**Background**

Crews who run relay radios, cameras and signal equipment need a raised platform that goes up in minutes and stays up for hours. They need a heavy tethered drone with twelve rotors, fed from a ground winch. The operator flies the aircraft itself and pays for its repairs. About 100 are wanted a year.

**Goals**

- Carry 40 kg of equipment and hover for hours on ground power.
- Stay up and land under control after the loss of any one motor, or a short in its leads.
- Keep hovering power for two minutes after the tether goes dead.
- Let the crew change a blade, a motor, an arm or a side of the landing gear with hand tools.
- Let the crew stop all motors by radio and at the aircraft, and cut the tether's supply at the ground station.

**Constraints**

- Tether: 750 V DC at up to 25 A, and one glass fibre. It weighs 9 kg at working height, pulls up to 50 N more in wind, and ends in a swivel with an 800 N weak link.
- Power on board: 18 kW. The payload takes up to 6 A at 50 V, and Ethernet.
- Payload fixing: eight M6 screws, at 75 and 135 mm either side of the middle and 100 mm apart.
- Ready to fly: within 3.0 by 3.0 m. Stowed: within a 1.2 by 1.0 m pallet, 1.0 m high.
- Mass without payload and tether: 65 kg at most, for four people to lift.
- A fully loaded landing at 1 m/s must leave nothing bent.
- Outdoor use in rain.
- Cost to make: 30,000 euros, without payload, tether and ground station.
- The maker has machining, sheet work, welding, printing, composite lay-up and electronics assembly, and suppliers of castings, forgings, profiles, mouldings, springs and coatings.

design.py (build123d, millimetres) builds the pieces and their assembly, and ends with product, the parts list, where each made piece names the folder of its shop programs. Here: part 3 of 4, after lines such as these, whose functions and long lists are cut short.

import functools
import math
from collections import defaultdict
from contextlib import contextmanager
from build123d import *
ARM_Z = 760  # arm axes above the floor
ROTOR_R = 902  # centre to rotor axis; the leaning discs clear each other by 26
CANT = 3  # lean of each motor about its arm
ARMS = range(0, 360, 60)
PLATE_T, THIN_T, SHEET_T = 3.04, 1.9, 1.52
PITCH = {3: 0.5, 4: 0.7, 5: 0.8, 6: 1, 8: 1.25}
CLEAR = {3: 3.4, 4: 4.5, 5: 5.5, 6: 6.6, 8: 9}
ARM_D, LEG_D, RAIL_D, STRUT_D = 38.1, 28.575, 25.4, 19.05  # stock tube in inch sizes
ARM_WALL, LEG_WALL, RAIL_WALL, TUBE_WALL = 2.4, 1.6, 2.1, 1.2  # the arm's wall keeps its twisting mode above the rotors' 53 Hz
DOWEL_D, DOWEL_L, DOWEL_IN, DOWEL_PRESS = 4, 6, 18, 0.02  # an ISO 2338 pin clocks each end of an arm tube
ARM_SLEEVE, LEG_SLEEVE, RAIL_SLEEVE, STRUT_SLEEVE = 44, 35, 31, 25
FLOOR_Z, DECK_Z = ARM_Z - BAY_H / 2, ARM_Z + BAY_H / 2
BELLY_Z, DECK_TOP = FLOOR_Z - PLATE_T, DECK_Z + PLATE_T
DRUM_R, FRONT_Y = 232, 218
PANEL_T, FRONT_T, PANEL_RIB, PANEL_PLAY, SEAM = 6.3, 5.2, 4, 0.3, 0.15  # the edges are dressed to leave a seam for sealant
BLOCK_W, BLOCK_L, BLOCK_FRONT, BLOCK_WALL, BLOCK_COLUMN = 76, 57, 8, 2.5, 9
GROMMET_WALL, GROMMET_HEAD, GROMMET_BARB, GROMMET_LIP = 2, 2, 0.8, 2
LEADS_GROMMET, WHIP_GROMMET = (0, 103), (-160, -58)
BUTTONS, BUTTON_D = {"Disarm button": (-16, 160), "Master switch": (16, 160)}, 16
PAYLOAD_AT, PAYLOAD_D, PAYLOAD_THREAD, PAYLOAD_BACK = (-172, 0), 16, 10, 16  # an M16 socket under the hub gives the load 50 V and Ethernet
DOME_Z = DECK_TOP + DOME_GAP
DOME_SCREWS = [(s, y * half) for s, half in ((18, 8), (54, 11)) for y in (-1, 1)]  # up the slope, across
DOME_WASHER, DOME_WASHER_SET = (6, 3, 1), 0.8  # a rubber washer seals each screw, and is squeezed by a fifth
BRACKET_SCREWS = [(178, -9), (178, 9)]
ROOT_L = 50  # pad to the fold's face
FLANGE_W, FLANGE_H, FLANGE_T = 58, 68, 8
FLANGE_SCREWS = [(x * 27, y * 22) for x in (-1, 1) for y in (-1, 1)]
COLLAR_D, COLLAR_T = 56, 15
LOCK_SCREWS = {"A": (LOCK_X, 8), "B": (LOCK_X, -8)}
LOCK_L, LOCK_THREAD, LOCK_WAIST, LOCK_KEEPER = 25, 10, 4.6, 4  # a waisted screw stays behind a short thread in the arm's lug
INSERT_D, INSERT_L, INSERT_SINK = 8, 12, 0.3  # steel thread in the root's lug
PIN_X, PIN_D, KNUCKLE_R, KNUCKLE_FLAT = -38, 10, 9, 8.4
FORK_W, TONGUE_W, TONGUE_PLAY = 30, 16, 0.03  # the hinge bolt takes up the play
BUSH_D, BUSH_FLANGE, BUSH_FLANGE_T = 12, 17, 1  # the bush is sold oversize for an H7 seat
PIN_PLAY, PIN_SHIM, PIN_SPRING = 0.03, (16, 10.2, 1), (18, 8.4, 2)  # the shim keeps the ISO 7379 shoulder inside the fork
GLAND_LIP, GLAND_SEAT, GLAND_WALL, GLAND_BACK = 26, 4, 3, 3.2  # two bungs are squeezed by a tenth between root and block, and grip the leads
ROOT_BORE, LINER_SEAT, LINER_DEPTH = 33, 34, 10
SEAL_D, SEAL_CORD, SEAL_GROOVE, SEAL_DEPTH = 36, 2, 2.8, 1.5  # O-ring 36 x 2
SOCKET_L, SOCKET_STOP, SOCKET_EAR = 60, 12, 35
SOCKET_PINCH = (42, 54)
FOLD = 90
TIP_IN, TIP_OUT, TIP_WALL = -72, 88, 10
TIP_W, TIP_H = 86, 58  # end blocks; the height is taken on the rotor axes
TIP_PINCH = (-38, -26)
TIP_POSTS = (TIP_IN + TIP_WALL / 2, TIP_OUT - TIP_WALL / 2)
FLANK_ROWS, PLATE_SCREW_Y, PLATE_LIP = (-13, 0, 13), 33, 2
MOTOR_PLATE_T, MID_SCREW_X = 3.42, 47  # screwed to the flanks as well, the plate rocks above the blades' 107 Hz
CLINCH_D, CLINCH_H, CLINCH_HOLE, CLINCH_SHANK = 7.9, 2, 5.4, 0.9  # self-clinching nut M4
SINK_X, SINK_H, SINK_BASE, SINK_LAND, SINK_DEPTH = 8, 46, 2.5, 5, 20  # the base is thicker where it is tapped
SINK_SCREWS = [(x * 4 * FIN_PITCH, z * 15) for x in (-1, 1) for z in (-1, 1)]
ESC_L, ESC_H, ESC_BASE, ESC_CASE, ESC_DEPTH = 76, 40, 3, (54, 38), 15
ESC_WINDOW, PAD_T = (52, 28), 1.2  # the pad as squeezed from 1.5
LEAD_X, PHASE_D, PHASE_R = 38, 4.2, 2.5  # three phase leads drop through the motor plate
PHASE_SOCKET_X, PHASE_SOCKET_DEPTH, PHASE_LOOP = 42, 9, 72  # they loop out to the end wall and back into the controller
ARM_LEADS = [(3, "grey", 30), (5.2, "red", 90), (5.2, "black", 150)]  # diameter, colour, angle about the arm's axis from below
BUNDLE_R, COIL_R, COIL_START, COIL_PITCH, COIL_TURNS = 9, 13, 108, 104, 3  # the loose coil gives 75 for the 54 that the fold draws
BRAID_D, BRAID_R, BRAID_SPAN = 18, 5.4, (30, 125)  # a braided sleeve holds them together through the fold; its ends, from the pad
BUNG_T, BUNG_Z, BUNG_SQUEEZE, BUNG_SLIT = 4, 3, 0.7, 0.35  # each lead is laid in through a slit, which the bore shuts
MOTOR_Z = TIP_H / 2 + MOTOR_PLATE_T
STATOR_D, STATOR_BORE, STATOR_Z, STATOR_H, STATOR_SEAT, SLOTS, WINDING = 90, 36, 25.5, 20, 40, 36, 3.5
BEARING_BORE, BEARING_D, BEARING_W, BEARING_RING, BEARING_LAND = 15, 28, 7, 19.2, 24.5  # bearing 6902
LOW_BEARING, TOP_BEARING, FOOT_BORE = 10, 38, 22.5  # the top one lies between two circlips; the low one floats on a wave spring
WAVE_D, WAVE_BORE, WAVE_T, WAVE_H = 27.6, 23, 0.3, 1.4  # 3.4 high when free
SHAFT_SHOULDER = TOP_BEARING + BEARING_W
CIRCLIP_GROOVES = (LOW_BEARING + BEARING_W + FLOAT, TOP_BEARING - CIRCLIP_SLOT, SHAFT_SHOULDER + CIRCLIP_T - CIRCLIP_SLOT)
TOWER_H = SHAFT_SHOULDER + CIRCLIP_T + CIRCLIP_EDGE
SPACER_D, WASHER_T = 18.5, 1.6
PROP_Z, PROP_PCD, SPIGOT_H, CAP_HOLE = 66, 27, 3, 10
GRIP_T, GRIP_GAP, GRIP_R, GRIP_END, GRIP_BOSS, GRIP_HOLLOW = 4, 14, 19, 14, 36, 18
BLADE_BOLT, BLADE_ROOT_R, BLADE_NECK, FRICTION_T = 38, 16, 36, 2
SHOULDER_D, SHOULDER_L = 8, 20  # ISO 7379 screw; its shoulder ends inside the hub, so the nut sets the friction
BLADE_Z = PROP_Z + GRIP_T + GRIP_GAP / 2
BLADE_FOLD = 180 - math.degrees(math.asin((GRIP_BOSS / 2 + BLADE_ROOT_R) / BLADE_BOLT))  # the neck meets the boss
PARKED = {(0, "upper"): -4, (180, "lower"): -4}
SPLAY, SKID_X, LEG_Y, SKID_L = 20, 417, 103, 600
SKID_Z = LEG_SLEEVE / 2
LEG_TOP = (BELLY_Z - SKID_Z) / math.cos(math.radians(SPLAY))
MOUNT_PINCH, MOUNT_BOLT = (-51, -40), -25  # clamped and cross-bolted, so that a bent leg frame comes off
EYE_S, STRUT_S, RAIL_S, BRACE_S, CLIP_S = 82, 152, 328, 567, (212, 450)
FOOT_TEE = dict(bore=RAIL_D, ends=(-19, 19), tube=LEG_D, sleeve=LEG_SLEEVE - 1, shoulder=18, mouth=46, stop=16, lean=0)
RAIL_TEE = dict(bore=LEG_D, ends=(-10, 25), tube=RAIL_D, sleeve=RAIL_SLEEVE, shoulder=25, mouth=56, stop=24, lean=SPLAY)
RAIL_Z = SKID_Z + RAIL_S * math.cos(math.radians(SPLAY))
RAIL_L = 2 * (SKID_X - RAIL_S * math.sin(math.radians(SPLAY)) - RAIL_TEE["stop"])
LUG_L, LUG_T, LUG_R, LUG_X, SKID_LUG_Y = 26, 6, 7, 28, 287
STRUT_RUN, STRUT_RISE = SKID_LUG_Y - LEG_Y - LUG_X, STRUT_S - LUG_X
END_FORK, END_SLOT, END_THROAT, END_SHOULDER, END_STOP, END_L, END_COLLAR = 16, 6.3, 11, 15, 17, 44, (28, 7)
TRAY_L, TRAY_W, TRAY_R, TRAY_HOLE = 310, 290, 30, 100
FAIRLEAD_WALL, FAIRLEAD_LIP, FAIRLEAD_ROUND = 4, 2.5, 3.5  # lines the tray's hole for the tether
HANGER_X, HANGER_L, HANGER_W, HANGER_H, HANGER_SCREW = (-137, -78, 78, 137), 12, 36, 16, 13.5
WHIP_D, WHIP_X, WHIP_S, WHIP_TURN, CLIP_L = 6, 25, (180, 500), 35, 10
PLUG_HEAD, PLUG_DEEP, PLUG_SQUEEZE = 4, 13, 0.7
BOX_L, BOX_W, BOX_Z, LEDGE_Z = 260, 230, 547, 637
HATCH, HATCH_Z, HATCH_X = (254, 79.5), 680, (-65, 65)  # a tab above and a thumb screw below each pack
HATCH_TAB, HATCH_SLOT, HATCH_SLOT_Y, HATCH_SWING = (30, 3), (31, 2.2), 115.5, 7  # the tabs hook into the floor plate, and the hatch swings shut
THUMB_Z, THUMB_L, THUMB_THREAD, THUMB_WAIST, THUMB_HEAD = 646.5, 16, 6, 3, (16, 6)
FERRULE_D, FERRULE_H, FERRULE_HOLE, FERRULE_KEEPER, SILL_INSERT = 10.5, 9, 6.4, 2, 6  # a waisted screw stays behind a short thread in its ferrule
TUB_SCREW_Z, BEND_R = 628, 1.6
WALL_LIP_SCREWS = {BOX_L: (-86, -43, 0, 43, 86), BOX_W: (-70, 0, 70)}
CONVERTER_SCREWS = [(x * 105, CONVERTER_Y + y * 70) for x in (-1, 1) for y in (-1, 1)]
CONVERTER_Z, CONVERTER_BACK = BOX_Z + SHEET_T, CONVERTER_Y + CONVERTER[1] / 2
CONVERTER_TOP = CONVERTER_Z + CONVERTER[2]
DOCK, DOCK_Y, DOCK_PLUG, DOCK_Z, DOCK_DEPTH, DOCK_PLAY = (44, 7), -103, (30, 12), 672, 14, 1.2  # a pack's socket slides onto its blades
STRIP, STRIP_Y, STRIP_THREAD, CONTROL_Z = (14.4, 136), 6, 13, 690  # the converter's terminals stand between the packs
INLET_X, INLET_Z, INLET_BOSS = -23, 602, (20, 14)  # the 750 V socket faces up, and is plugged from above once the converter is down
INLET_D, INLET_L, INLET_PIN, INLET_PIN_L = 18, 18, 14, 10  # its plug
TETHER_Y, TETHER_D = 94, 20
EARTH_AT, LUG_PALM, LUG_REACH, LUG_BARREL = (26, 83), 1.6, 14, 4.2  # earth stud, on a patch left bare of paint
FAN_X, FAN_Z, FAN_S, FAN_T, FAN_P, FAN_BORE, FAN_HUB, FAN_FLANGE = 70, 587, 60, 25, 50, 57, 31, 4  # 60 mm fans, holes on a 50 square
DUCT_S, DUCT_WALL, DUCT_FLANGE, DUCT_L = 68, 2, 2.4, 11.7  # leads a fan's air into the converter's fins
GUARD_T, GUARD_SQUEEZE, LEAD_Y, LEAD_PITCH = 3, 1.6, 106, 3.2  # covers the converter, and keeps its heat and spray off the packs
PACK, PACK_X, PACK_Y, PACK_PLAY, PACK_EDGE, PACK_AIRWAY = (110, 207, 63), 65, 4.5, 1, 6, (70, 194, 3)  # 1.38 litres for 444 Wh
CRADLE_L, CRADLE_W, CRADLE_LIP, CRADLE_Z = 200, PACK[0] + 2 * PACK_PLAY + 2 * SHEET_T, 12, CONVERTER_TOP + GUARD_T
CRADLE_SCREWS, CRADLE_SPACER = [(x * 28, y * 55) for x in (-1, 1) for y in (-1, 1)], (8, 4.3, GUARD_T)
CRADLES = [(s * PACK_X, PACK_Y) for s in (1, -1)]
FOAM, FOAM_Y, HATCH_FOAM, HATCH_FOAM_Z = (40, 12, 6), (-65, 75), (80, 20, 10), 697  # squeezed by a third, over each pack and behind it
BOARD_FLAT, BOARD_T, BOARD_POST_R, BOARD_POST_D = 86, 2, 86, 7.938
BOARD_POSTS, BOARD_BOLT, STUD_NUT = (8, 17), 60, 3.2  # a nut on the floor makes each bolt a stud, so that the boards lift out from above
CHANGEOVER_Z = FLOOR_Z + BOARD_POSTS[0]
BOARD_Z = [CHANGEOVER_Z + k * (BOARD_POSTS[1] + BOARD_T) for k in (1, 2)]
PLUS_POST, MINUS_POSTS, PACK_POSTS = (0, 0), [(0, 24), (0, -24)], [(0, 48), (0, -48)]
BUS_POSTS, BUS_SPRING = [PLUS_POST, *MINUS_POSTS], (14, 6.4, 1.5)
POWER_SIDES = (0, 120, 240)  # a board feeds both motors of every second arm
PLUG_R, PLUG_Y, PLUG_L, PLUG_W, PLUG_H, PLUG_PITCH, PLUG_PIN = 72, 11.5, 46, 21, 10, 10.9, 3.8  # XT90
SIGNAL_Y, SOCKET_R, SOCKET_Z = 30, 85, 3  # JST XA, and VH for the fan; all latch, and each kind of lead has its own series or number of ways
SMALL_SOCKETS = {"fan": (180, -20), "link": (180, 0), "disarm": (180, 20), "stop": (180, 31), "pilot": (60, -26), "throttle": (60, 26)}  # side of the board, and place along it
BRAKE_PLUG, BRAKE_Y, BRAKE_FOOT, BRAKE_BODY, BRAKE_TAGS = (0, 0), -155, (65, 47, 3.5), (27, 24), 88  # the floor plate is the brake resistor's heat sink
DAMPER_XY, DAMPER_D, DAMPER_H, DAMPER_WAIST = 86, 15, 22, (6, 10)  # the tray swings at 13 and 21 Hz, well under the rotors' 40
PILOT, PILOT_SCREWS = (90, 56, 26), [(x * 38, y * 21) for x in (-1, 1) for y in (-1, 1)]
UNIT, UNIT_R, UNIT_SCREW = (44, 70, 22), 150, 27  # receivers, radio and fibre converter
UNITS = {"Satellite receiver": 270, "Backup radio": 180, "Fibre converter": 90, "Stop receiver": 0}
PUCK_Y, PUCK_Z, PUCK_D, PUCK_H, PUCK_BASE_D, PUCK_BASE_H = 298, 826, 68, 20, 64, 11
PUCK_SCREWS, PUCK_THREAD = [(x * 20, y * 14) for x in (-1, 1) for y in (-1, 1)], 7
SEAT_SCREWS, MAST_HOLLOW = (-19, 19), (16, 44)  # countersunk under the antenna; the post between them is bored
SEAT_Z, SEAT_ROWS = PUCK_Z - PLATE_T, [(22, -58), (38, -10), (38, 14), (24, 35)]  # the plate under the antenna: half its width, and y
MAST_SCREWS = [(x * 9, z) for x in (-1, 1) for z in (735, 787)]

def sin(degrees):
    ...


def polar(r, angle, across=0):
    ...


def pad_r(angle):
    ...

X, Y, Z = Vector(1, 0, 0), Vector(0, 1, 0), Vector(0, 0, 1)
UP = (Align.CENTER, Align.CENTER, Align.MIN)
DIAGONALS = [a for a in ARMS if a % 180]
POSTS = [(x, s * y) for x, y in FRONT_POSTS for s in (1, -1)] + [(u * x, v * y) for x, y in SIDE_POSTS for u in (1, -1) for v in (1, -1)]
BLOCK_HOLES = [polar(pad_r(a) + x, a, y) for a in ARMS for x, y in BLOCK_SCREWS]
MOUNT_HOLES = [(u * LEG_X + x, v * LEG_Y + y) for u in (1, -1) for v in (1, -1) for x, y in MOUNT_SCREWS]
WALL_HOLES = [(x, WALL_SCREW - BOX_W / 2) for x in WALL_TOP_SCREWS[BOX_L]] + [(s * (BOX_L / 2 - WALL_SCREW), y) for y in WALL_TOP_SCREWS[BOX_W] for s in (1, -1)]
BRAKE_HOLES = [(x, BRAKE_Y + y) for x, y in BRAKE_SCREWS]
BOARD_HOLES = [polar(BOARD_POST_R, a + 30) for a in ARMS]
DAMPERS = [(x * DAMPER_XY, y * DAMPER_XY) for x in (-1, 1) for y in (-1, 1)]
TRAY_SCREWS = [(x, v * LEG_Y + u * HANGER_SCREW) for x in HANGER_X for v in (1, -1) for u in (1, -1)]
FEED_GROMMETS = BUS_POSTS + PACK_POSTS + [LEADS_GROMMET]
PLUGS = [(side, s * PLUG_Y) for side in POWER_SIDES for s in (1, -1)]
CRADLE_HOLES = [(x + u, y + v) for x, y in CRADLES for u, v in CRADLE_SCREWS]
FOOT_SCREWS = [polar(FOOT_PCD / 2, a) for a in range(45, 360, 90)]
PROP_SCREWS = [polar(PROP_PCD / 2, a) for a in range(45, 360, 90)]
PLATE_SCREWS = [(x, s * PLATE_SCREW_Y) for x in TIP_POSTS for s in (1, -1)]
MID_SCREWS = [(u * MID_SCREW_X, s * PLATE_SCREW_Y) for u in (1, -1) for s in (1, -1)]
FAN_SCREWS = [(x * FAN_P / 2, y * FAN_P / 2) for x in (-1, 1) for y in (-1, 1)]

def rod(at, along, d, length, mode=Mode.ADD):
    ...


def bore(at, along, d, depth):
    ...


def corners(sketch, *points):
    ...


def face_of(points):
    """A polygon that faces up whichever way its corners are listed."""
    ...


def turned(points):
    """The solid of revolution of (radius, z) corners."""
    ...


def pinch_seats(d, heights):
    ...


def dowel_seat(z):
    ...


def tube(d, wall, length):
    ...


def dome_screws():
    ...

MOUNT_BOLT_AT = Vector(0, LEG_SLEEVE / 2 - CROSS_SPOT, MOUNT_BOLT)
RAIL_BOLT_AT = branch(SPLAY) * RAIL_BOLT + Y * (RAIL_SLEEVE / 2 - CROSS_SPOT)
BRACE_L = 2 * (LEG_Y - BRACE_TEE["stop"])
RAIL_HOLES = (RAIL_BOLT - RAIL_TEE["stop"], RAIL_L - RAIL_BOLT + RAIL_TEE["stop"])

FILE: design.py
def make_fairlead():
    a, b, top = TRAY_HOLE / 2, TRAY_HOLE / 2 + FAIRLEAD_WALL, PLATE_T + FAIRLEAD_LIP
    throat = [(a, top), (a, -FAIRLEAD_LIP)]
    with BuildPart() as ring:
        with BuildSketch(Plane.XZ) as section:
            face_of([*throat, (b - 0.3, -FAIRLEAD_LIP), (b + GROMMET_BARB, -0.6), (b + GROMMET_BARB, 0), (b, 0), (b, PLATE_T), (b + FAIRLEAD_WALL, PLATE_T), (b + 1, top)])
            fillet(corners(section, *throat), FAIRLEAD_ROUND)
        revolve(axis=Axis.Z)
    return ring.part


def make_skid_plug():
    with BuildPart() as plug:
        Cylinder(RAIL_D / 2, PLUG_HEAD, align=UP)
        fillet(plug.edges().sort_by(Axis.Z)[-1], 1.6)
        rod((0, 0, 0), -Z, RAIL_D - 2 * LEG_WALL + PLUG_SQUEEZE, PLUG_DEEP)
        chamfer(plug.edges().sort_by(Axis.Z)[0], 1)
        bore((0, 0, 0), -Z, 15, PLUG_DEEP)
    return plug.part


# ---- Standard parts
CAP_HEADS = {3: (5.5, 3, 2.5), 4: (7, 4, 3), 5: (8.5, 5, 4), 6: (10, 6, 5)}  # across, high, key
BUTTON_HEADS = {3: (5.7, 1.65, 2), 4: (7.6, 2.2, 2.5), 5: (9.5, 2.75, 3), 6: (10.5, 3.3, 4)}
LOCK_NUTS = {4: (7, 3.2, 5), 5: (8, 4.7, 6.2), 6: (10, 5.2, 7), 8: (13, 6.8, 9.2)}  # across flats, hexagon, over all
SHOULDER_SCREWS = {8: (6, 2.6, 11, 13, 5.5, 4), 10: (8, 2.8, 13, 16, 7, 5)}  # ISO 7379: thread, its start and its end; the head's width and height; key


def make_screw(standard, m, length):
    across, high, key = (CAP_HEADS if standard == "ISO4762" else BUTTON_HEADS)[m]
    with BuildPart() as screw:
        with BuildSketch(Plane.XZ):
            with BuildLine():
                Polyline((0, high), (0, -length), (0.39 * m, -length), (m / 2, 0.11 * m - length), (m / 2, 0), (across / 2, 0), (across / 2, 0.15 * high))
                if standard == "ISO4762":
                    Polyline((across / 2, 0.15 * high), (across / 2, 0.9 * high), (0.45 * across, high), (0, high))
                else:
                    RadiusArc((across / 2, 0.15 * high), (0.62 * key, high), -0.6 * across)
                    Line((0.62 * key, high), (0, high))
            make_face()
        revolve(axis=Axis.Z)
        with BuildSketch(Plane.XY.offset(high)):
            RegularPolygon(key / 2, 6, major_radius=False)
        extrude(amount=-0.55 * high, mode=Mode.SUBTRACT)
    return screw.part


def make_countersunk_screw(m, length):
    with BuildPart() as screw:  # ISO 10642
        add(turned([(0, 0), (1.12 * m, 0), (m / 2, -0.62 * m), (m / 2, 0.11 * m - length), (0.39 * m, -length), (0, -length)]))
        with BuildSketch():
            RegularPolygon(BUTTON_HEADS[m][2] / 2, 6, major_radius=False)
        extrude(amount=-0.375 * m, mode=Mode.SUBTRACT)
    return screw.part


def make_lock_screw():
    with BuildPart() as screw:
        add(make_screw("ISO4762", 6, LOCK_L))
        with BuildSketch():
            Circle(CLEAR[6] / 2)
            Circle(LOCK_WAIST / 2, mode=Mode.SUBTRACT)
        extrude(amount=LOCK_THREAD - LOCK_L, mode=Mode.SUBTRACT)
    return screw.part


def make_thread_insert():
    return washer(INSERT_D, 6, INSERT_L)


def make_clinch_nut():
    return turned([(2, -CLINCH_SHANK), (CLINCH_HOLE / 2, -CLINCH_SHANK), (CLINCH_HOLE / 2, 0), (CLINCH_D / 2, 0), (CLINCH_D / 2, CLINCH_H), (2, CLINCH_H)])


def shoulder_screw(d, length, play=0):
    """From the end of its shoulder."""
    m, neck, end, across, high, key = SHOULDER_SCREWS[d]
    r, waist, top = (d - play) / 2, m / 2 - 0.7 * PITCH[m], length + high
    with BuildPart() as screw:
        add(turned([(0, -end), (m / 2 - 0.6, -end), (m / 2, 0.6 - end), (m / 2, -neck), (waist, -neck), (waist, 0), (r - 0.2, 0), (r, 0.2),
                    (r, length), (across / 2, length), (across / 2, top - 0.5), (across / 2 - 0.5, top), (0, top)]))
        with BuildSketch(Plane.XY.offset(top)):
            RegularPolygon(key / 2, 6, major_radius=False)
        extrude(amount=-0.6 * high, mode=Mode.SUBTRACT)
    return screw.part


def make_blade_bolt():
    return shoulder_screw(SHOULDER_D, SHOULDER_L)


def make_hinge_bolt():
    return shoulder_screw(PIN_D, FORK_W, PIN_PLAY)


def make_thumb_screw():
    (across, high), waist = THUMB_HEAD, THUMB_THREAD - THUMB_L
    with BuildPart() as screw:
        add(turned([(0, -THUMB_L), (1.6, -THUMB_L), (2, 0.4 - THUMB_L), (2, waist), (THUMB_WAIST / 2, waist), (THUMB_WAIST / 2, 0),
                    (across / 2, 0), (across / 2, high - 0.5), (across / 2 - 0.5, high), (0, high)]))
        with BuildSketch(Plane.XY.offset(high)):
            RegularPolygon(3 / 2, 6, major_radius=False)
        extrude(amount=-3, mode=Mode.SUBTRACT)
    return screw.part


def make_ferrule():
    shank, keeper = 0.1 - SHEET_T, FERRULE_H - FERRULE_KEEPER
    return turned([(CLEAR[4] / 2, shank), (FERRULE_HOLE / 2, shank), (FERRULE_HOLE / 2, 0), (FERRULE_D / 2, 0), (FERRULE_D / 2, FERRULE_H), (2, FERRULE_H), (2, keeper), (CLEAR[4] / 2, keeper)])


def make_sill_insert():
    return washer(SILL_INSERT, 4, THUMB_THREAD)


def hex_bar(flats, length, hole):
    with BuildPart(mode=Mode.PRIVATE) as bar:
        with BuildSketch():
            RegularPolygon(flats / 2, 6, major_radius=False, rotation=30)
            Circle(hole / 2, mode=Mode.SUBTRACT)
        extrude(amount=length)
    return bar.part


def make_lock_nut(m):
    flats, hexagon, high = LOCK_NUTS[m]
    with BuildPart() as nut:
        add(hex_bar(flats, hexagon, m))
        add(tube(0.9 * flats, (0.9 * flats - m) / 2, high))
    return nut.part


def make_board_bolt():
    with BuildPart() as bolt:  # hexagon head, M4, threaded all along
        with BuildSketch():
            RegularPolygon(7 / 2, 6, major_radius=False)
        extrude(amount=2.8)
        rod((0, 0, 0), -Z, 4, BOARD_BOLT)
        chamfer(bolt.edges().sort_by(Axis.Z)[0], 0.4)
    return bolt.part


def make_stud_nut():
    return hex_bar(7, STUD_NUT, 4)

def make_cradle_spacer():
    return washer(*CRADLE_SPACER)


def make_dowel():
    with BuildPart() as pin:
        Cylinder(DOWEL_D / 2, DOWEL_L, align=UP)
        chamfer(pin.edges().filter_by(GeomType.CIRCLE), 0.4)
    return pin.part


def make_friction_washer():
    return washer(24, 8.4, FRICTION_T)


def make_plain_washer():
    return washer(12, 6.4, WASHER_T)


def washer(outside, hole, thick):
    return tube(outside, (outside - hole) / 2, thick)


def make_sealing_washer():
    return washer(*DOME_WASHER)


def make_shaft_washer():
    return washer(18, 6.4, WASHER_T)


def make_hinge_bush():
    a, b, end = PIN_D / 2, BUSH_D / 2, 0.5 - TONGUE_W / 2
    return turned([(a, end), (b - 0.3, end), (b, end + 0.6), (b, 0), (BUSH_FLANGE / 2, 0), (BUSH_FLANGE / 2, BUSH_FLANGE_T), (a, BUSH_FLANGE_T)])


def make_hinge_shim():
    return washer(*PIN_SHIM)


def make_hinge_spring():
    return washer(*PIN_SPRING)  # as pressed flat


def make_bus_spring():
    return washer(*BUS_SPRING)  # as pressed flat


def make_fold_seal():
    with BuildPart() as ring:
        Torus((SEAL_D + SEAL_CORD) / 2, SEAL_CORD / 2)
    return ring.part


# ---- Where each copy stands, which body carries it, and how it is put in
PLACES, BODIES, FASTENERS = defaultdict(list), defaultdict(list), {}
JOINS, JOINTS, STOPS, DRIVES, CABLES, ORDER = [], [], [], [], [], []
OPEN_GROUPS, CARRIER = [ORDER], ["frame"]
HERE = Location()
FLIP = Rot(180, 0, 0)


def point(at, p=(0, 0, 0)):
    return [round(v, 3) for v in (at * Pos(Vector(p))).position]


def heading(at, way):
    return [round(v, 6) for v in (at * Pos(Vector(way))).position - at.position]


def facing(at, way, x_dir=None):
    return Plane(Vector(at), x_dir=x_dir, z_dir=way).location


def copy(piece, at, body=None):
    PLACES[piece].append(at)
    name = f"{piece}-{len(PLACES[piece])}"
    BODIES[body or CARRIER[-1]].append(name)
    return name


def step(names, at=HERE, way=None, travel=30):
    OPEN_GROUPS[-1].append({"put": names, "from": heading(at, way), "travel": travel} if way else {"put": names})


def steer(*moves):
    """The last step comes in by these moves, listed from its place outward."""
    OPEN_GROUPS[-1][-1] = {"put": OPEN_GROUPS[-1][-1]["put"], "path": [list(move) for move in moves]}


def put(piece, at, way=None, travel=30, body=None, **joins):
    """One copy, brought in from way (in its own axes) and joined to earlier ones."""
    name = copy(piece, at, body)
    step([name], at, way, travel)
    JOINS.extend([name, other, how] for how, other in joins.items())
    return name


def put_all(piece, places, way=Z, travel=30):
    names = [copy(piece, at) for at in places]
    step(names, places[0], way, travel)
    return names


def screw_piece(standard, m, length):
    piece = f"{'Cap' if standard == 'ISO4762' else 'Button'} screw M{m}x{length}"
    FASTENERS[piece] = (standard, m, length)
    return piece


def caps(m, length, places):
    return put_all(screw_piece("ISO4762", m, length), places, Z, length + 6)


def buttons(m, length, places):
    return put_all(screw_piece("ISO7380", m, length), places, Z, length + 6)


def pinch(at, d, heights, clamp, held):
    caps(4, 12, [at * facing(seat, Y) for seat in pinch_seats(d, heights)])
    JOINS.append([clamp, held, "clamp"])


def seal(these, those):
    """Seams filled with adhesive."""
    JOINS.extend([a, b, "glue"] for a in these for b in those)


@contextmanager
def aside(name, at=HERE, way=None, travel=30):
    """What is built as a group, and then brought in as one."""
    OPEN_GROUPS.append([])
    yield
    steps = OPEN_GROUPS.pop()
    OPEN_GROUPS[-1].append({"group": name, "steps": steps})
    step(["@" + name], at, way, travel)


@contextmanager
def on(body):
    CARRIER.append(body)
    yield
    CARRIER.pop()


def joint(name, kind, base, at, axis, **more):
    JOINTS.append({"name": name, "type": kind, "on": base, "moves": name, "at": point(at), "axis": heading(at, axis), **more})


def cable(d, colour, *through):
    """through: (body, frame, point, direction)."""
    CABLES.append({"d": d, "finish": colour + " rubber", "through": [[body, point(at, p), heading(at, Vector(way).normalized())] for body, at, p, way in through]})


def lead(d, colour, *through, at=HERE):
    cable(d, colour, *[("frame", at, p, way) for p, way in through])


def leg_frame(side):
    return Rot(0, 0, 90 - 90 * side) * Pos(SKID_X, 0, SKID_Z) * Rot(0, -SPLAY, 0)


def whip_frame():
    return leg_frame(-1) * Pos(0, LEG_Y) * Rot(0, 0, -WHIP_TURN)


def build_leg_frame(side):
    frame = leg_frame(side)
    along_skid = lambda y: frame * facing((0, y, 0), Y, Z)
    skid = put("Skid", along_skid(-SKID_L / 2))
    feet = {v: put("Foot tee", along_skid(v * LEG_Y), Z * v, SKID_L / 2, glue=skid) for v in (1, -1)}
    for v in (1, -1):
        put("Skid lug", along_skid(v * SKID_LUG_Y), Z * v, 40, glue=skid)
        put("Skid plug", frame * facing((0, v * SKID_L / 2, 0), Y * v), Z, 20, press=skid)
    legs = {v: put("Leg", frame * Pos(0, v * LEG_Y, FOOT_TEE["stop"]), Z, 40, glue=feet[v]) for v in (1, -1)}

    def slide_on(piece, v, s, turn, screw=0):
        at = frame * Pos(0, v * LEG_Y, s) * Rot(0, 0, turn)
        name = put(piece, at, Z, LEG_TOP - s + 20)
        pinch(at, LEG_SLEEVE, [screw], name, legs[v])
        return name

    slide_on("Lug clamp", -1, EYE_S, 180)  # tie-down eye
    for v in (1, -1):
        slide_on("Lug clamp", v, STRUT_S, 90 * v)
        pins = [Vector(0, v * (LEG_Y + LUG_X), STRUT_S), Vector(0, v * SKID_LUG_Y, LUG_X)]
        ends = [frame * facing(a, b - a, X.cross(b - a)) for a, b in (pins, pins[::-1])]
        with aside(f"strut {side} {v}", frame, Vector(0, v * STRUT_RISE, STRUT_RUN).normalized(), 40):
            strut = put("Strut", ends[0] * Pos(0, 0, END_STOP))
            for end in ends:
                put("Strut end", end, -Z, 35, glue=strut)
        buttons(5, 25, [frame * facing(p - X * END_FORK / 2, -X) for p in pins])
        put_all("Lock nut M5", [frame * facing(p + X * END_FORK / 2, X) for p in pins], Z, 15)
    clips = [slide_on("Antenna clip", 1, CLIP_S[0], -WHIP_TURN)] if side < 0 else []
    for v in (1, -1):
        slide_on("Rail tee", v, RAIL_S, 180, sum(RAIL_TEE["ends"]) / 2)
    if side < 0:
        clips.append(slide_on("Antenna clip", 1, CLIP_S[1], -WHIP_TURN))
        whip = put("Rod antenna", whip_frame() * Pos(WHIP_X, 0, WHIP_S[0]), Z, 300)
        JOINS.extend([whip, clip, "glue"] for clip in clips)
    places = {v: frame * Pos(0, v * LEG_Y, BRACE_S) * Rot(0, 0, -90 * v) for v in (1, -1)}
    with aside(f"brace {side}", frame, Z, LEG_TOP - BRACE_S + 20):
        brace = put("Brace", frame * facing((0, -BRACE_L / 2, BRACE_S), Y))
        clamps = {v: put("Brace tee", at, -X, 35, glue=brace) for v, at in places.items()}
    for v in (1, -1):
        pinch(places[v], LEG_SLEEVE, [0], clamps[v], legs[v])
        at = frame * Pos(0, v * LEG_Y, LEG_TOP) * Rot(0, 0, 90)
        pinch(at, LEG_SLEEVE, MOUNT_PINCH, put("Leg socket", at, Z, 50), legs[v])
        buttons(4, 40, [at * facing(MOUNT_BOLT_AT - Y * 2 * MOUNT_BOLT_AT.Y, -Y)])
        put("Lock nut M4", at * facing(MOUNT_BOLT_AT, Y), Z, 12)


def build_undercarriage():
    build_leg_frame(-1)
    for v in (1, -1):
        rail = put("Rail", facing((-RAIL_L / 2, v * LEG_Y, RAIL_Z), X, Z), Z, 40)
        for x in HANGER_X:
            at = facing((x, v * LEG_Y, RAIL_Z), X, Z)
            pinch(at, RAIL_SLEEVE, [0], put("Tray clamp", at, Z, RAIL_L / 2 - x + 10), rail)
    with aside("right leg frame", HERE, X, 50):
        build_leg_frame(1)
    for v in (1, -1):
        seats = [(u * (RAIL_L / 2 - RAIL_HOLES[0]), v * LEG_Y, RAIL_Z) for u in (1, -1)]
        buttons(4, 35, [facing(Vector(p) + Y * v * RAIL_BOLT_AT.Y, Y * v) for p in seats])
        put_all("Lock nut M4", [facing(Vector(p) - Y * v * RAIL_BOLT_AT.Y, -Y * v) for p in seats], Z, 12)
    tray = put("Tray", Pos(0, 0, RAIL_Z + HANGER_H), Z, 20)
    put_all("Tray screw", [Pos(x, y, RAIL_Z + HANGER_H + PLATE_T) for x, y in TRAY_SCREWS], Z, 14)
    put("Fairlead", Pos(0, 0, RAIL_Z + HANGER_H), Z, 15, snap=tray)


def board_frame(level):
    return Pos(0, 0, BOARD_Z[level]) * Rot(0, 0, 180 * level)


def mast_frame(side):
    return Rot(0, 0, 90 - 90 * side) * facing((0, -FRONT_Y, SEAT_Z), -X, -Y)


def build_floor():
    below = lambda points: [Pos(x, y, BELLY_Z) * FLIP for x, y in points]
    above = lambda points: [Pos(x, y, FLOOR_Z) for x, y in points]
    floor = put("Floor plate", Pos(0, 0, BELLY_Z))
    blocks = put_all("Root block", [Rot(0, 0, a) * Pos(pad_r(a), 0, ARM_Z) for a in ARMS])
    put_all("Post", above(POSTS))
    buttons(4, 12, below(BLOCK_HOLES + POSTS))
    put("Grommet", Pos(*WHIP_GROMMET, BELLY_Z), Z, 10, snap=floor)
    for x, y in FEED_GROMMETS:
        put("Feed grommet", Pos(x, y, BELLY_Z), Z, 10, snap=floor)
    for piece, place in BUTTONS.items():
        put(piece, Pos(*place, BELLY_Z) * FLIP, Z, 45)
        put(piece + " nut", Pos(*place, FLOOR_Z), Z, 40)
    put("Payload socket", Pos(*PAYLOAD_AT, BELLY_Z) * FLIP, Z, 25)
    put("Payload socket nut", Pos(*PAYLOAD_AT, FLOOR_Z), Z, 25)
    put_all("Board bolt", below(BOARD_HOLES), Z, BOARD_BOLT + 6)
    put_all("Stud nut", above(BOARD_HOLES), Z, 55)
    put("Brake resistor", Pos(0, BRAKE_Y, FLOOR_Z), Z, 30)
    buttons(4, 16, [Pos(x, y, FLOOR_Z + BRAKE_FOOT[2]) for x, y in BRAKE_HOLES])
    put_all("Lock nut M4", below(BRAKE_HOLES), Z, 15)
    walls = [put(piece, Rot(0, 0, turn) * Pos(0, -out / 2, LEDGE_Z), -Z, 30)
             for turn, piece, out in ((0, "Long box wall", BOX_W), (180, "Hatch wall", BOX_W), (90, "Short box wall", BOX_L), (270, "Short box wall", BOX_L))]
    seal(walls, [floor])
    seal(walls[:2], walls[2:])
    buttons(4, 10, above(WALL_HOLES))
    put_all("Sill insert", [facing((x, BOX_W / 2 - THUMB_THREAD - 0.1, THUMB_Z), Y) for x in HATCH_X], Z, 15)
    for x, _ in CRADLES:
        for y in FOAM_Y:
            put("Battery pad", Pos(x, y, BELLY_Z - FOAM[2]), -Z, 20, glue=floor)
    return floor, dict(zip(ARMS, blocks))


def build_tub():
    put("Tub", Pos(0, 0, BOX_Z))
    for k, s in enumerate((1, -1), 1):
        at = facing((s * FAN_X, BOX_W / 2 - SHEET_T - FAN_T, FAN_Z), Y, X)
        step([copy("Fan frame", at), copy("Fan rotor", at, f"fan {k}")], HERE, -Y, 30)
        joint(f"fan {k}", "hinge", "frame", at, Z)
        DRIVES.append({"joint": f"fan {k}", "by": [f"Fan frame-{k}", f"Fan rotor-{k}"], "rated": 0.005, "peak": 0.008, "speed": 12000 * 6})
        buttons(4, 35, [at * Pos(x, y, FAN_T + SHEET_T) for x, y in FAN_SCREWS])
        put("Fan duct", at * FLIP, Z, 20)
        put_all("Lock nut M4", [at * Pos(x, y, -DUCT_FLANGE) * FLIP for x, y in FAN_SCREWS], Z, 20)
    put("Tether socket", Pos(0, TETHER_Y, BOX_Z), -Z, 35)
    put("Tether socket nut", Pos(0, TETHER_Y, CONVERTER_Z), Z, 35)
    buttons(4, 10, [Pos(*EARTH_AT, BOX_Z) * FLIP])
    put("Earth lug", Pos(*EARTH_AT, CONVERTER_Z) * Rot(0, 0, 90), Z, 15)
    put("Lock nut M4", Pos(*EARTH_AT, CONVERTER_Z + LUG_PALM), Z, 15)
    converter = copy("Converter", Pos(0, 0, CONVERTER_Z))
    step([converter, copy("Terminal strip", Pos(0, 0, CONVERTER_Z))], HERE, Z, 130)
    put("Inlet plug", Pos(INLET_X, TETHER_Y, INLET_Z), Z, 20, press=converter)
    buttons(5, 10, [Pos(x, y, BOX_Z) * FLIP for x, y in CONVERTER_SCREWS])
    put("Tether eye", Pos(0, 0, BOX_Z) * FLIP, Z, 20)
    put("Splash guard", Pos(0, 0, CONVERTER_TOP), Z, 80, glue=converter)
    put_all("Cradle spacer", [Pos(x, y, CONVERTER_TOP) for x, y in CRADLE_HOLES], Z, 10)
    put_all("Battery cradle", [Pos(x, y, CRADLE_Z) for x, y in CRADLES])
    steer(Y * DOCK_DEPTH, Z * 80)  # in under the docks' blades
    buttons(4, 12, [Pos(x, y, CRADLE_Z + SHEET_T) for x, y in CRADLE_HOLES])


def stack_boards():
    """From above, onto the studs and the converter's terminals."""
    level = lambda points, z: [Pos(x, y, z) for x, y in points]

    def board(piece, at, plugs):
        with aside(f"{piece} at {at.position.Z:g}".lower(), HERE, Z, 75):
            name = put(piece, at)
            for side, across in plugs:
                put("Power plug", at * Rot(0, 0, side) * Pos(PLUG_R, across, BOARD_T), Z, 15, solder=name)

    def bolt_down(posts, z, length):
        put_all("Bus washer", level(posts, z), Z, 10)
        put_all("Bus spring", level(posts, z + WASHER_T), Z, 10)
        caps(6, length, level(posts, z + WASHER_T + BUS_SPRING[2]))

    put_all("Bus post", [at * FLIP for at in level(BUS_POSTS + PACK_POSTS, CHANGEOVER_Z)], -Z, 25)
    put_all("Short insulator", level(BOARD_HOLES, FLOOR_Z + STUD_NUT), Z, BOARD_BOLT)
    board("Changeover board", Pos(0, 0, CHANGEOVER_Z), [BRAKE_PLUG])
    bolt_down(PACK_POSTS, CHANGEOVER_Z + BOARD_T, 30)
    for k, z in enumerate(BOARD_Z):
        put_all("Bus post", level(BUS_POSTS, z - BOARD_POSTS[1]), Z, 10)
        put_all("Tall insulator", level(BOARD_HOLES, z - BOARD_POSTS[1]), Z, BOARD_BOLT)
        board("Distribution board", board_frame(k), PLUGS)
    bolt_down(BUS_POSTS, BOARD_Z[1] + BOARD_T, 70)
    put_all("Lock nut M4", level(BOARD_HOLES, BOARD_Z[1] + BOARD_T), Z, 15)


def build_hub():
    with aside("floor", HERE, Z, 120):
        floor, blocks = build_floor()
    caps(5, 10, [Pos(x, y, FLOOR_Z) for x, y in MOUNT_HOLES])
    with aside("tub", HERE, -Z, 100):
        build_tub()
    for turn, length, out in ((0, BOX_L, BOX_W), (180, BOX_L, BOX_W), (90, BOX_W, BOX_L), (270, BOX_W, BOX_L)):
        buttons(3, 6, [Rot(0, 0, turn) * facing((x, -out / 2, TUB_SCREW_Z), -Y) for x in WALL_LIP_SCREWS[length]])
    stack_boards()
    panels = {}  # by the root block at which each begins
    for side in (1, -1):
        turn = 90 - 90 * side
        half = Rot(0, 0, turn)
        with aside(f"antenna panel {side}", HERE, Z, 90):
            panels[turn + 240] = put("Front panel", half * Pos(0, 0, FLOOR_Z))
            seal([put("Antenna bracket", mast_frame(side), X, 20)], [panels[turn + 240]])
            buttons(4, 12, [half * facing((x, FRONT_T - FRONT_Y, z), Y) for x, z in MAST_SCREWS])
            puck = half * Pos(0, -PUCK_Y, PUCK_Z)
            put("Antenna plate", puck * Pos(0, 0, -PLATE_T), Z, 10)
            put_all("Countersunk screw", [puck * Pos(0, y) for y in SEAT_SCREWS], Z, 14)
            step([copy("Antenna base", puck), copy("Antenna radome", puck)], HERE, Z, 25)
            buttons(3, 8, [puck * Pos(x, y, -PLATE_T) * FLIP for x, y in PUCK_SCREWS])
        panels[turn + 300] = put("Right panel", half * Pos(0, 0, FLOOR_Z), Z, 90)
        panels[turn + 180] = put("Left panel", half * Pos(0, 0, FLOOR_Z), Z, 90)
    under_deck = lambda points: [Pos(x, y, DECK_Z) * FLIP for x, y in points]
    with aside("deck", HERE, Z, 70):
        deck = put("Deck plate", Pos(0, 0, DECK_Z))
        put_all("Dome bracket", [Rot(0, 0, a) * Pos(0, 0, DECK_TOP) for a in DIAGONALS])
        buttons(4, 10, under_deck([polar(x, a, y) for a in DIAGONALS for x, y in BRACKET_SCREWS]))
        for piece, a in UNITS.items():
            put(piece, Rot(0, 0, a) * Pos(UNIT_R, 0, DECK_TOP), Z)
        buttons(3, 8, under_deck([polar(UNIT_R, a, s * UNIT_SCREW) for a in UNITS.values() for s in (1, -1)]))
        put_all("Damper", [Pos(x, y, DECK_TOP) for x, y in DAMPERS])
        buttons(4, 8, under_deck(DAMPERS))
    buttons(4, 12, [Pos(x, y, DECK_TOP) for x, y in BLOCK_HOLES + POSTS])
    seal(blocks.values(), [floor, deck])
    for a, panel in panels.items():
        seal([panel], [floor, deck, blocks[a % 360], blocks[(a + 60) % 360]])
    return deck


def close_hub(deck):
    """Once the arms' leads are plugged into the boards through the deck's opening."""
    tray_z = DECK_TOP + DAMPER_H
    with aside("flight controller", HERE, Z, 60):
        put("Avionics tray", Pos(0, 0, tray_z))
        put("Flight controller", Pos(0, 0, tray_z + THIN_T), Z)
        buttons(3, 8, [Pos(x, y, tray_z) * FLIP for x, y in PILOT_SCREWS])
    buttons(4, 6, [Pos(x, y, tray_z + THIN_T) for x, y in DAMPERS])
    put("Dome gasket", Pos(0, 0, DECK_TOP), Z, 70, glue=deck)
    put("Dome", Pos(0, 0, DOME_Z), Z, 80)
    seats = [Pos(0, 0, DOME_Z) * at for at in dome_screws()]
    for k in range(0, len(seats), len(DOME_SCREWS)):
        row = seats[k:k + len(DOME_SCREWS)]
        put_all("Sealing washer", row, Z, 10)
        buttons(3, 8, [at * Pos(0, 0, DOME_WASHER_SET) for at in row])


def load_packs():
    for x, y in CRADLES:
        pack = [copy(piece, Pos(x, y, CRADLE_Z + SHEET_T)) for piece in ("Battery strap", "Battery")]
        step(pack, HERE, Y, PACK[1] + 30)
        JOINS.append([*pack, "glue"])
    outside = lambda x, z, off=0: facing((x, BOX_W / 2 + off, z), Y, -X)
    with aside("hatch"):
        hatch = put("Hatch", outside(0, HATCH_Z))
        for x in HATCH_X:
            put("Hatch pad", outside(x, HATCH_FOAM_Z, -HATCH_FOAM[2]), -Z, 20, glue=hatch)
            put("Ferrule", outside(x, THUMB_Z, SHEET_T), Z, 10, press=hatch)
    steer((0, *(round(v, 3) for v in polar(HATCH_TAB[1] + 1, HATCH_SWING - 90))), Y * 2 * HATCH_FOAM[2], -Z * (BELLY_Z - BOX_Z))
    ORDER[-1]["turn"] = {"at": [0, BOX_W / 2 + SHEET_T, BELLY_Z], "axis": [1, 0, 0], "angle": HATCH_SWING}
    put_all("Thumb screw", [outside(x, THUMB_Z, SHEET_T + FERRULE_H) for x in HATCH_X], Z, THUMB_L + 6)


AXIAL = facing((0, 0, 0), X, Z)  # from a piece whose z runs along the arm
LEVELS = {"upper": 0, "lower": 180}


def hand_of(a):
    return -1 if a % 120 else 1


def root_frame(a):
    return Rot(0, 0, a) * Pos(pad_r(a), 0, ARM_Z)


def tip_frame(a):
    return Rot(0, 0, a) * Pos(ROTOR_R, 0, ARM_Z)


def motor_frame(a, level):
    lean = hand_of(a) * (CANT if level == "lower" else -CANT)
    return tip_frame(a) * Rot(LEVELS[level] + lean, 0, 0) * Pos(0, 0, MOTOR_Z)


def rotor_frame(a, level):
    return motor_frame(a, level) * Rot(0, 0, 90 + PARKED.get((a, level), 0))


def flank_frame(a, s):
    return tip_frame(a) * facing((0, s * TIP_W / 2, 0), Y * s, X)


def build_motor(k, a, level):
    at, rotor = motor_frame(a, level), f"{level} rotor {k}"
    base = put("Motor base", at)
    inner_rings = []

    def bearing(z):
        inner_rings.append(copy("Bearing inner ring", at * Pos(0, 0, z), rotor))
        step([copy("Bearing outer ring", at * Pos(0, 0, z)), inner_rings[-1]], at, Z, TOWER_H - z + 5)

    put("Wave spring", at * Pos(0, 0, LOW_BEARING - WAVE_H), Z, TOWER_H)
    bearing(LOW_BEARING)
    put("Circlip", at * Pos(0, 0, CIRCLIP_GROOVES[0]), Z, 40, snap=base)
    put("Bearing spacer", at * Pos(0, 0, LOW_BEARING + BEARING_W), Z, 40, body=rotor)
    put("Circlip", at * Pos(0, 0, CIRCLIP_GROOVES[1]), Z, 20, snap=base)
    bearing(TOP_BEARING)
    put("Circlip", at * Pos(0, 0, SHAFT_SHOULDER), Z, 10, snap=base)
    stator = copy("Stator", at)
    step([stator, copy("Winding", at)], at, Z, 30)
    JOINS.append([stator, base, "glue"])
    with on(rotor):
        with aside(rotor, at, Z, 50):
            bell = put("Motor bell", rotor_frame(a, level))
            shaft = put("Motor shaft", rotor_frame(a, level), Z, 60, press=bell)
            magnets = put("Magnet ring", at, -Z, 45, glue=bell)
        JOINS.extend([ring, shaft, "press"] for ring in inner_rings)
        put("Shaft washer", at * Pos(0, 0, LOW_BEARING - WASHER_T), -Z, 15)
        caps(6, 12, [at * Pos(0, 0, LOW_BEARING - WASHER_T) * FLIP])
    with aside(f"{level} plate {k}", at, -Z, 20):
        plate = put("Motor plate", at * Pos(0, 0, -MOTOR_PLATE_T))
        put("Motor grommet", at * Pos(LEAD_X, 0, -MOTOR_PLATE_T), Z, 10, snap=plate)
    buttons(4, 10, [at * Pos(x, y, -MOTOR_PLATE_T) * FLIP for x, y in FOOT_SCREWS])
    joint(rotor, "hinge", f"arm {k}", at, Z if level == "upper" else -Z)
    DRIVES.append({"joint": rotor, "by": [stator, magnets], "rated": 4.7, "peak": 7, "speed": 3600 * 6})


def build_propeller(k, a, level):
    rotor, lower = f"{level} rotor {k}", level == "lower"
    motor = rotor_frame(a, level)
    sides = {"A": motor, "B": motor * Rot(0, 0, 180)}
    top = PROP_Z + GRIP_T + GRIP_GAP
    bolts = lambda z: [at * Pos(BLADE_BOLT, 0, z) for at in sides.values()]
    with on(rotor):
        with aside(f"{level} propeller {k}", motor, Z, 40):
            hub = put("Propeller hub", motor * Pos(0, 0, PROP_Z))
            washers = put_all("Friction washer", bolts(PROP_Z + GRIP_T), Z, 20)
            for letter, at, seat in zip(sides, bolts(BLADE_Z), washers):
                name = f"{level} blade {k}{letter}"
                blade = put("Anticlockwise blade" if lower else "Clockwise blade", at * FLIP if lower else at, -Z if lower else Z, 30, body=name)
                joint(name, "hinge", rotor, at, -Z if lower else Z, range=[-round(BLADE_FOLD, 1), round(BLADE_FOLD, 1)], holds_by=[seat, blade])
                STOPS.extend({"joint": name, "at": s * round(BLADE_FOLD, 1), "between": [blade, hub]} for s in (1, -1))
            put_all("Friction washer", bolts(top - FRICTION_T), Z, 20)
            put("Propeller cap", motor * Pos(0, 0, top), Z, 20)
            put_all("Blade bolt", bolts(top + PLATE_T - SHOULDER_L), Z, 40)
            put_all("Blade washer", [at * FLIP for at in bolts(PROP_Z)], Z, 15)
            put_all("Lock nut M6", [at * FLIP for at in bolts(PROP_Z - WASHER_T)], Z, 15)
        caps(4, 30, [motor * Pos(x, y, top + PLATE_T) for x, y in PROP_SCREWS])


def stowed_blades(k):
    """Both propellers with their blades laid along the arm."""
    lower = (-85, 98) if k % 2 else (-90, 90)  # so that they pass between the legs
    return {f"upper blade {k}A": 90, f"upper blade {k}B": -90, f"lower blade {k}A": lower[0], f"lower blade {k}B": lower[1]}


LOCK_OUT = -360 * 9  # turns that draw a lock screw out of the root; it then stays in the arm's lug and folds with it, which its joint leaves out


def unlocked(k):
    return {**{f"lock {k}{letter}": LOCK_OUT for letter in LOCK_SCREWS}, **stowed_blades(k)}


def build_arm(k, a):
    arm, hand, tip = f"arm {k}", hand_of(a), tip_frame(a)
    root_at, fold = root_frame(a) * AXIAL, root_frame(a) * Pos(ROOT_L, 0, 0) * AXIAL
    with aside(f"root {k}", root_at, Z, 20):
        root = put("Hinge root", root_at)
        put_all("Thread insert", [fold * Pos(x, y, -INSERT_SINK - INSERT_L) for x, y in LOCK_SCREWS.values()], Z, 20)
        put("Fold liner", fold * Pos(0, 0, -LINER_DEPTH), Z, 15, glue=root)
        for z in (0, -BUNG_T):
            put("Cable bung", root_at * Pos(0, 0, (GLAND_SEAT - GLAND_BACK) / 2 + z), -Z, 15, press=root)
    seal([root], [f"Root block-{k}"])
    caps(5, 16, [root_at * Pos(x, y, FLANGE_T) for x, y in FLANGE_SCREWS])
    put("Fold seal", fold * Pos(0, 0, SEAL_CORD / 2 - SEAL_DEPTH), Z, 20)
    with on(arm), aside(arm, fold, Z, 30):
        at = tip * Pos(TIP_IN, 0, 0) * AXIAL
        tip_socket_copy = put("Left tip socket" if hand > 0 else "Right tip socket", at)
        put("Cable bung", at * Pos(0, 0, BUNG_Z), Z, 15, press=tip_socket_copy)
        for s in (1, -1):
            side = flank_frame(a, s)
            with aside(f"flank {k} {s}", side, Z, 30):
                flank_copy = put("High flank" if s * hand < 0 else "Low flank", side)
                for level, y in zip(LEVELS, (s * PLATE_SCREW_Y, -s * PLATE_SCREW_Y)):
                    for x in (MID_SCREW_X, -MID_SCREW_X):
                        put("Clinch nut", motor_frame(a, level) * Pos(x, y, -MOTOR_PLATE_T - THIN_T) * FLIP, Z, 10, press=flank_copy)
                sink = put("Heat sink", side * facing((SINK_X, 0, THIN_T), -Y, X), Y, 20)
                put("Thermal pad", side * Pos(SINK_X, 0, THIN_T - PAD_T), -Z, 10, glue=sink)
                put("Speed controller", side * Pos(SINK_X, 0, 0), -Z, 20)
                buttons(3, 10, [side * Pos(SINK_X + x, y, -ESC_BASE) * FLIP for x, y in SINK_SCREWS])
            buttons(3, 8, [side * Pos(TIP_POSTS[0], y, THIN_T) for y in FLANK_ROWS])
        for level in LEVELS:
            with aside(f"{level} motor {k}", motor_frame(a, level), Z, 20):
                build_motor(k, a, level)
            buttons(4, 10, [motor_frame(a, level) * Pos(x, y) for x, y in PLATE_SCREWS[:2] + MID_SCREWS])
        # The phase leads are plugged in through the open end, and only then is it shut
        put("End wall", tip * Rot(90 - 90 * hand, 0, 0) * Pos(TIP_OUT - TIP_WALL, 0, 0) * AXIAL, Z, 20)
        for s, level in zip((1, -1), LEVELS):
            buttons(3, 8, [flank_frame(a, s) * Pos(TIP_POSTS[1], y, THIN_T) for y in FLANK_ROWS])
            buttons(4, 10, [motor_frame(a, level) * Pos(x, y) for x, y in PLATE_SCREWS[2:]])
        boom = put("Diagonal arm tube" if a % 180 else "Cross arm tube", fold * Pos(0, 0, SOCKET_STOP), -Z, 55)
        put("Dowel", at * facing(dowel_seat(-DOWEL_IN), -Y), -Z, 15, press=tip_socket_copy)
        pinch(at, ARM_SLEEVE, TIP_PINCH, tip_socket_copy, boom)
        socket = put("Hinge socket", fold, -Z, 60)
        put("Dowel", fold * facing(dowel_seat(SOCKET_STOP + DOWEL_IN), -Y), -Z, 15, press=socket)
        pinch(fold, ARM_SLEEVE, SOCKET_PINCH, socket, boom)
        seal([boom], [tip_socket_copy, socket])  # a socket with a blind slit closes only at its mouth, and is bonded as well
        put("Fold liner", fold * Pos(0, 0, LINER_DEPTH) * FLIP, Z, 15, glue=socket)
        bushes = [put("Hinge bush", fold * facing((PIN_X, s * TONGUE_W / 2, 0), Y * s), Z, 15, press=socket) for s in (1, -1)]
    head, nut = (fold * facing((PIN_X, s * FORK_W / 2, 0), Y * s, X) for s in (1, -1))
    put("Hinge shim", head, Z, 10)
    put("Hinge bolt", head * Pos(0, 0, PIN_SHIM[2] - FORK_W), Z, 50)
    put("Hinge spring", nut, Z, 20)
    put("Lock nut M8", nut * Pos(0, 0, PIN_SPRING[2]), Z, 20)
    joint(arm, "hinge", "frame", fold * Pos(PIN_X, 0, 0), -Y, range=[0, FOLD], after=unlocked(k), holds_by=[bushes[0], root])
    for letter, (x, y) in LOCK_SCREWS.items():
        lock, lock_at = f"lock {k}{letter}", fold * Pos(x, y, COLLAR_T)
        put("Lock screw washer", lock_at, Z, 15, body=lock)
        put("Lock screw", lock_at * Pos(0, 0, WASHER_T), Z, LOCK_L + 6, body=lock)
        joint(lock, "screw", "frame", lock_at, -Z, pitch=PITCH[6], range=[LOCK_OUT, 0], comes_out=True)
    STOPS.extend({"joint": arm, "at": end, "between": [socket, root]} for end in (0, FOLD))
    for level in LEVELS:
        build_propeller(k, a, level)


def build():
    build_undercarriage()
    deck = build_hub()
    for k, a in enumerate(ARMS, 1):
        build_arm(k, a)
    close_hub(deck)
    load_packs()


# ---- Cables
def hub_point(level, side, r, across, high):
    return Vector(*polar(r, side, across), BOARD_Z[level] + BOARD_T + high)


def small_socket(level, name):
    """A small socket on a board's edge, and the way out of it."""
    side, across = SMALL_SOCKETS[name]
    return hub_point(level, side + 180 * level, SOCKET_R, across, SOCKET_Z), Vector(*polar(1, side + 180 * level), 0)


def entering(socket):
    return socket[0], -socket[1]

def round_arm(x, r, angle):
    return Vector(x, *polar(r, angle))


def wire_motor(k, a, level):
    arm, motor, side = f"arm {k}", motor_frame(a, level), tip_frame(a) * Rot(LEVELS[level], 0, 0)
    row = TIP_W / 2 - PHASE_SOCKET_DEPTH
    back = PHASE_LOOP - row / 2
    for turn in (0, 120, 240):
        u, v = polar(PHASE_R, turn)
        drop = [(arm, motor, (LEAD_X + u, v, z), -Z) for z in (STATOR_Z - WINDING, -MOTOR_PLATE_T)]
        loop = [((back, v, 11 + u), X), ((PHASE_LOOP - v, row / 2, 5 + u), (0, 1, -0.25)), ((back, row - v, u), -X), ((PHASE_SOCKET_X, row - v, u), -X)]
        cable(PHASE_D, "black", *drop, *[(arm, side, p, way) for p, way in loop])


def wire_arm(k, a):
    arm, root, tip, spoke = f"arm {k}", root_frame(a), tip_frame(a), Rot(0, 0, a)
    board, plug_end, tube_start = 0 if a in POWER_SIDES else 1, PLUG_R + PLUG_L - 4, ROOT_L + SOCKET_STOP
    braid = [("frame", BRAID_SPAN[0]), ("frame", ROOT_L - LINER_DEPTH), (arm, ROOT_L + LINER_DEPTH), (arm, BRAID_SPAN[1])]
    cable(BRAID_D, "black", *[(body, root, X * x, X) for body, x in braid])
    for level, s in zip(LEVELS, (1, -1)):
        starts = [(SOCKET_R, s * SIGNAL_Y, SOCKET_Z)] + [(plug_end, s * PLUG_Y + u * PLUG_PITCH / 2, PLUG_H / 2) for u in (1, -1)]
        for (d, colour, angle), start in zip(ARM_LEADS, starts):
            turns = [s * angle - 90 * n for n in range(1, 4 * COIL_TURNS + 2)]
            hub = [("frame", spoke, hub_point(board, 0, r, *start[1:]), X) for r in sorted({start[0], plug_end})]
            fold = [("frame", root, round_arm(x, BUNDLE_R, turns[0]), X) for x in (-BLOCK_FRONT - 6, GLAND_SEAT + GLAND_WALL)]
            fold += [(body, root, round_arm(x, BRAID_R, turns[0]), X) for body, x in braid]
            coil = [(arm, root, round_arm(tube_start + COIL_START + n * COIL_PITCH / 4, COIL_R, turn), round_arm(COIL_PITCH, 2 * math.pi * COIL_R, turn - 90))
                    for n, turn in enumerate(turns)]
            coil.append((arm, root, round_arm(tube_start + COIL_START + len(turns) * COIL_PITCH / 4, COIL_R, turns[-1] - 45), X))
            bung = [(arm, tip, round_arm(TIP_IN + x, BUNDLE_R, turns[-1]), X) for x in (-10, TIP_WALL + 22)]
            socket = (SINK_X - ESC_CASE[0] / 2 + 2, s * (TIP_W / 2 - ESC_DEPTH), BUNDLE_R * sin(turns[-1]))
            cable(d, colour, *hub, *fold, *coil, *bung, (arm, tip, socket, Y * s))
        wire_motor(k, a, level)


def button_pole(piece, s):
    x, y = BUTTONS[piece]
    return (x + 4 * s, y, BELLY_Z + 33), Z


def round_bay(r, angle, z, way=1, climb=0):
    """A point on a lead that runs round the boards, anticlockwise (1) or clockwise (-1)."""
    return (*polar(r, angle), z), (*polar(way, angle + 90), climb)


def wire_box():
    socket_z, plug_z, loop = BOX_Z + 26, INLET_Z + INLET_L, -INLET_X / 2
    for y, colour in ((TETHER_Y - 3.7, "red"), (TETHER_Y, "black"), (TETHER_Y + 3.7, "green")):
        lead(3.5, colour, ((0, y, socket_z), Z), ((0, y, plug_z), Z), ((-loop, y, plug_z + loop), -X), ((INLET_X, y, plug_z), -Z))
    x, y = EARTH_AT
    lead(3.5, "green", ((4, TETHER_Y + 6, socket_z), Z), ((4, TETHER_Y + 6, socket_z + 8), Z), ((x / 2 + 2, TETHER_Y + 10.5, socket_z + 20), (1, 0.4, 0)),
         ((x, y + LUG_REACH + 12, socket_z + 8), -Z), ((x, y + LUG_REACH + 12, CONVERTER_Z + LUG_BARREL / 2 + 12), -Z), ((x, y + LUG_REACH, CONVERTER_Z + LUG_BARREL / 2), -Y))
    low, rising = FLOOR_Z + 16, lambda x: [((x, LEAD_Y, z), Z) for z in (CONVERTER_TOP, FLOOR_Z + 3)]
    for level, s in enumerate((-1, 1)):
        socket = small_socket(level, "fan")
        plenum = [((s * FAN_X, LEAD_Y, FAN_Z + FAN_S / 2), Z), ((s * (FAN_X - 16), LEAD_Y, CONVERTER_TOP - 15), -X * s), ((s * 18, LEAD_Y, CONVERTER_TOP - 15), -X * s)]
        bay = [((s * 17, LEAD_Y, low), X * s), round_bay(118, 90 - 50 * s, low, -s)]
        end = [round_bay(130, 18, socket[0].Z - 8, -1, 0.4), ((124, 0, socket[0].Z), (-0.3, -1, 0))] if level else [((-112, 42, socket[0].Z - 6), (-0.1, -1, 0.3))]
        lead(3, "black", *plenum, *rising(s * LEAD_PITCH), *bay, *end, entering(socket))
    lead(3, "yellow", ((6, TETHER_Y, socket_z), Z), ((6, TETHER_Y, socket_z + 30), Z), *rising(0), ((0, LEAD_Y, low), Z), ((-20, 103, DECK_Z - 4), Z),
         entering(unit_socket("Fibre converter", 20)))
    y = 2 * LEADS_GROMMET[1] - LEAD_Y
    control = lambda x: [((x, STRIP_Y + STRIP[1] / 2, CONTROL_Z), Y), ((x, y, BELLY_Z - 4), Z), ((x, y, BOARD_Z[0]), Z)]
    lead(3, "grey", *control(-LEAD_PITCH), ((-9, y, DECK_TOP), Z), pilot_socket(90, 15))
    for x, s in ((0, -1), (LEAD_PITCH, 1)):
        pole = button_pole("Master switch", s)
        lead(3, "blue", *control(x), (((x + pole[0][0]) / 2, (y + pole[0][1]) / 2, DECK_Z - 24), (0.2, 1, 0)), entering(pole))
    z, tags = CHANGEOVER_Z + BOARD_T + PLUG_H / 2, FLOOR_Z + BRAKE_BODY[1] / 2
    start = lambda s: ((PLUG_R + PLUG_L - 4, s * PLUG_PITCH / 2, z), X)
    lead(PHASE_D, "red", start(1), ((144, -28, z), -Y), round_bay(150, -50, z, -1), ((BRAKE_TAGS / 2, BRAKE_Y, tags), -X))
    lead(PHASE_D, "black", start(-1), ((133, -26, z), -Y), round_bay(128, -55, z, -1), ((-42, BRAKE_Y + 34, z), -X), ((-61, BRAKE_Y + 17, z), -Y), ((-BRAKE_TAGS / 2, BRAKE_Y, tags), X))


def unit_socket(unit, across):
    a = UNITS[unit]
    return Vector(*polar(UNIT_R - UNIT[0] / 2 - 3, a, across), DECK_TOP + UNIT[2] / 2), Vector(*polar(-1, a), 0)


def pilot_socket(side, across):
    r = (PILOT[1] if side % 180 else PILOT[0]) / 2 + 3
    return Vector(*polar(r, side, across), DECK_TOP + DAMPER_H + THIN_T + PILOT[2] / 2), Vector(*polar(-1, side), 0)


def up_from(level, name):
    """Out of a socket and up, between the other board's plugs."""
    (side, across), start = SMALL_SOCKETS[name], small_socket(level, name)
    x, y = polar(SOCKET_R + 13, side + 180 * level, 0.975 * across)
    return [start, *[((x, y, z), Z) for z in sorted({start[0].Z + 13, BOARD_Z[1] + BOARD_T + SOCKET_Z + 13})]]
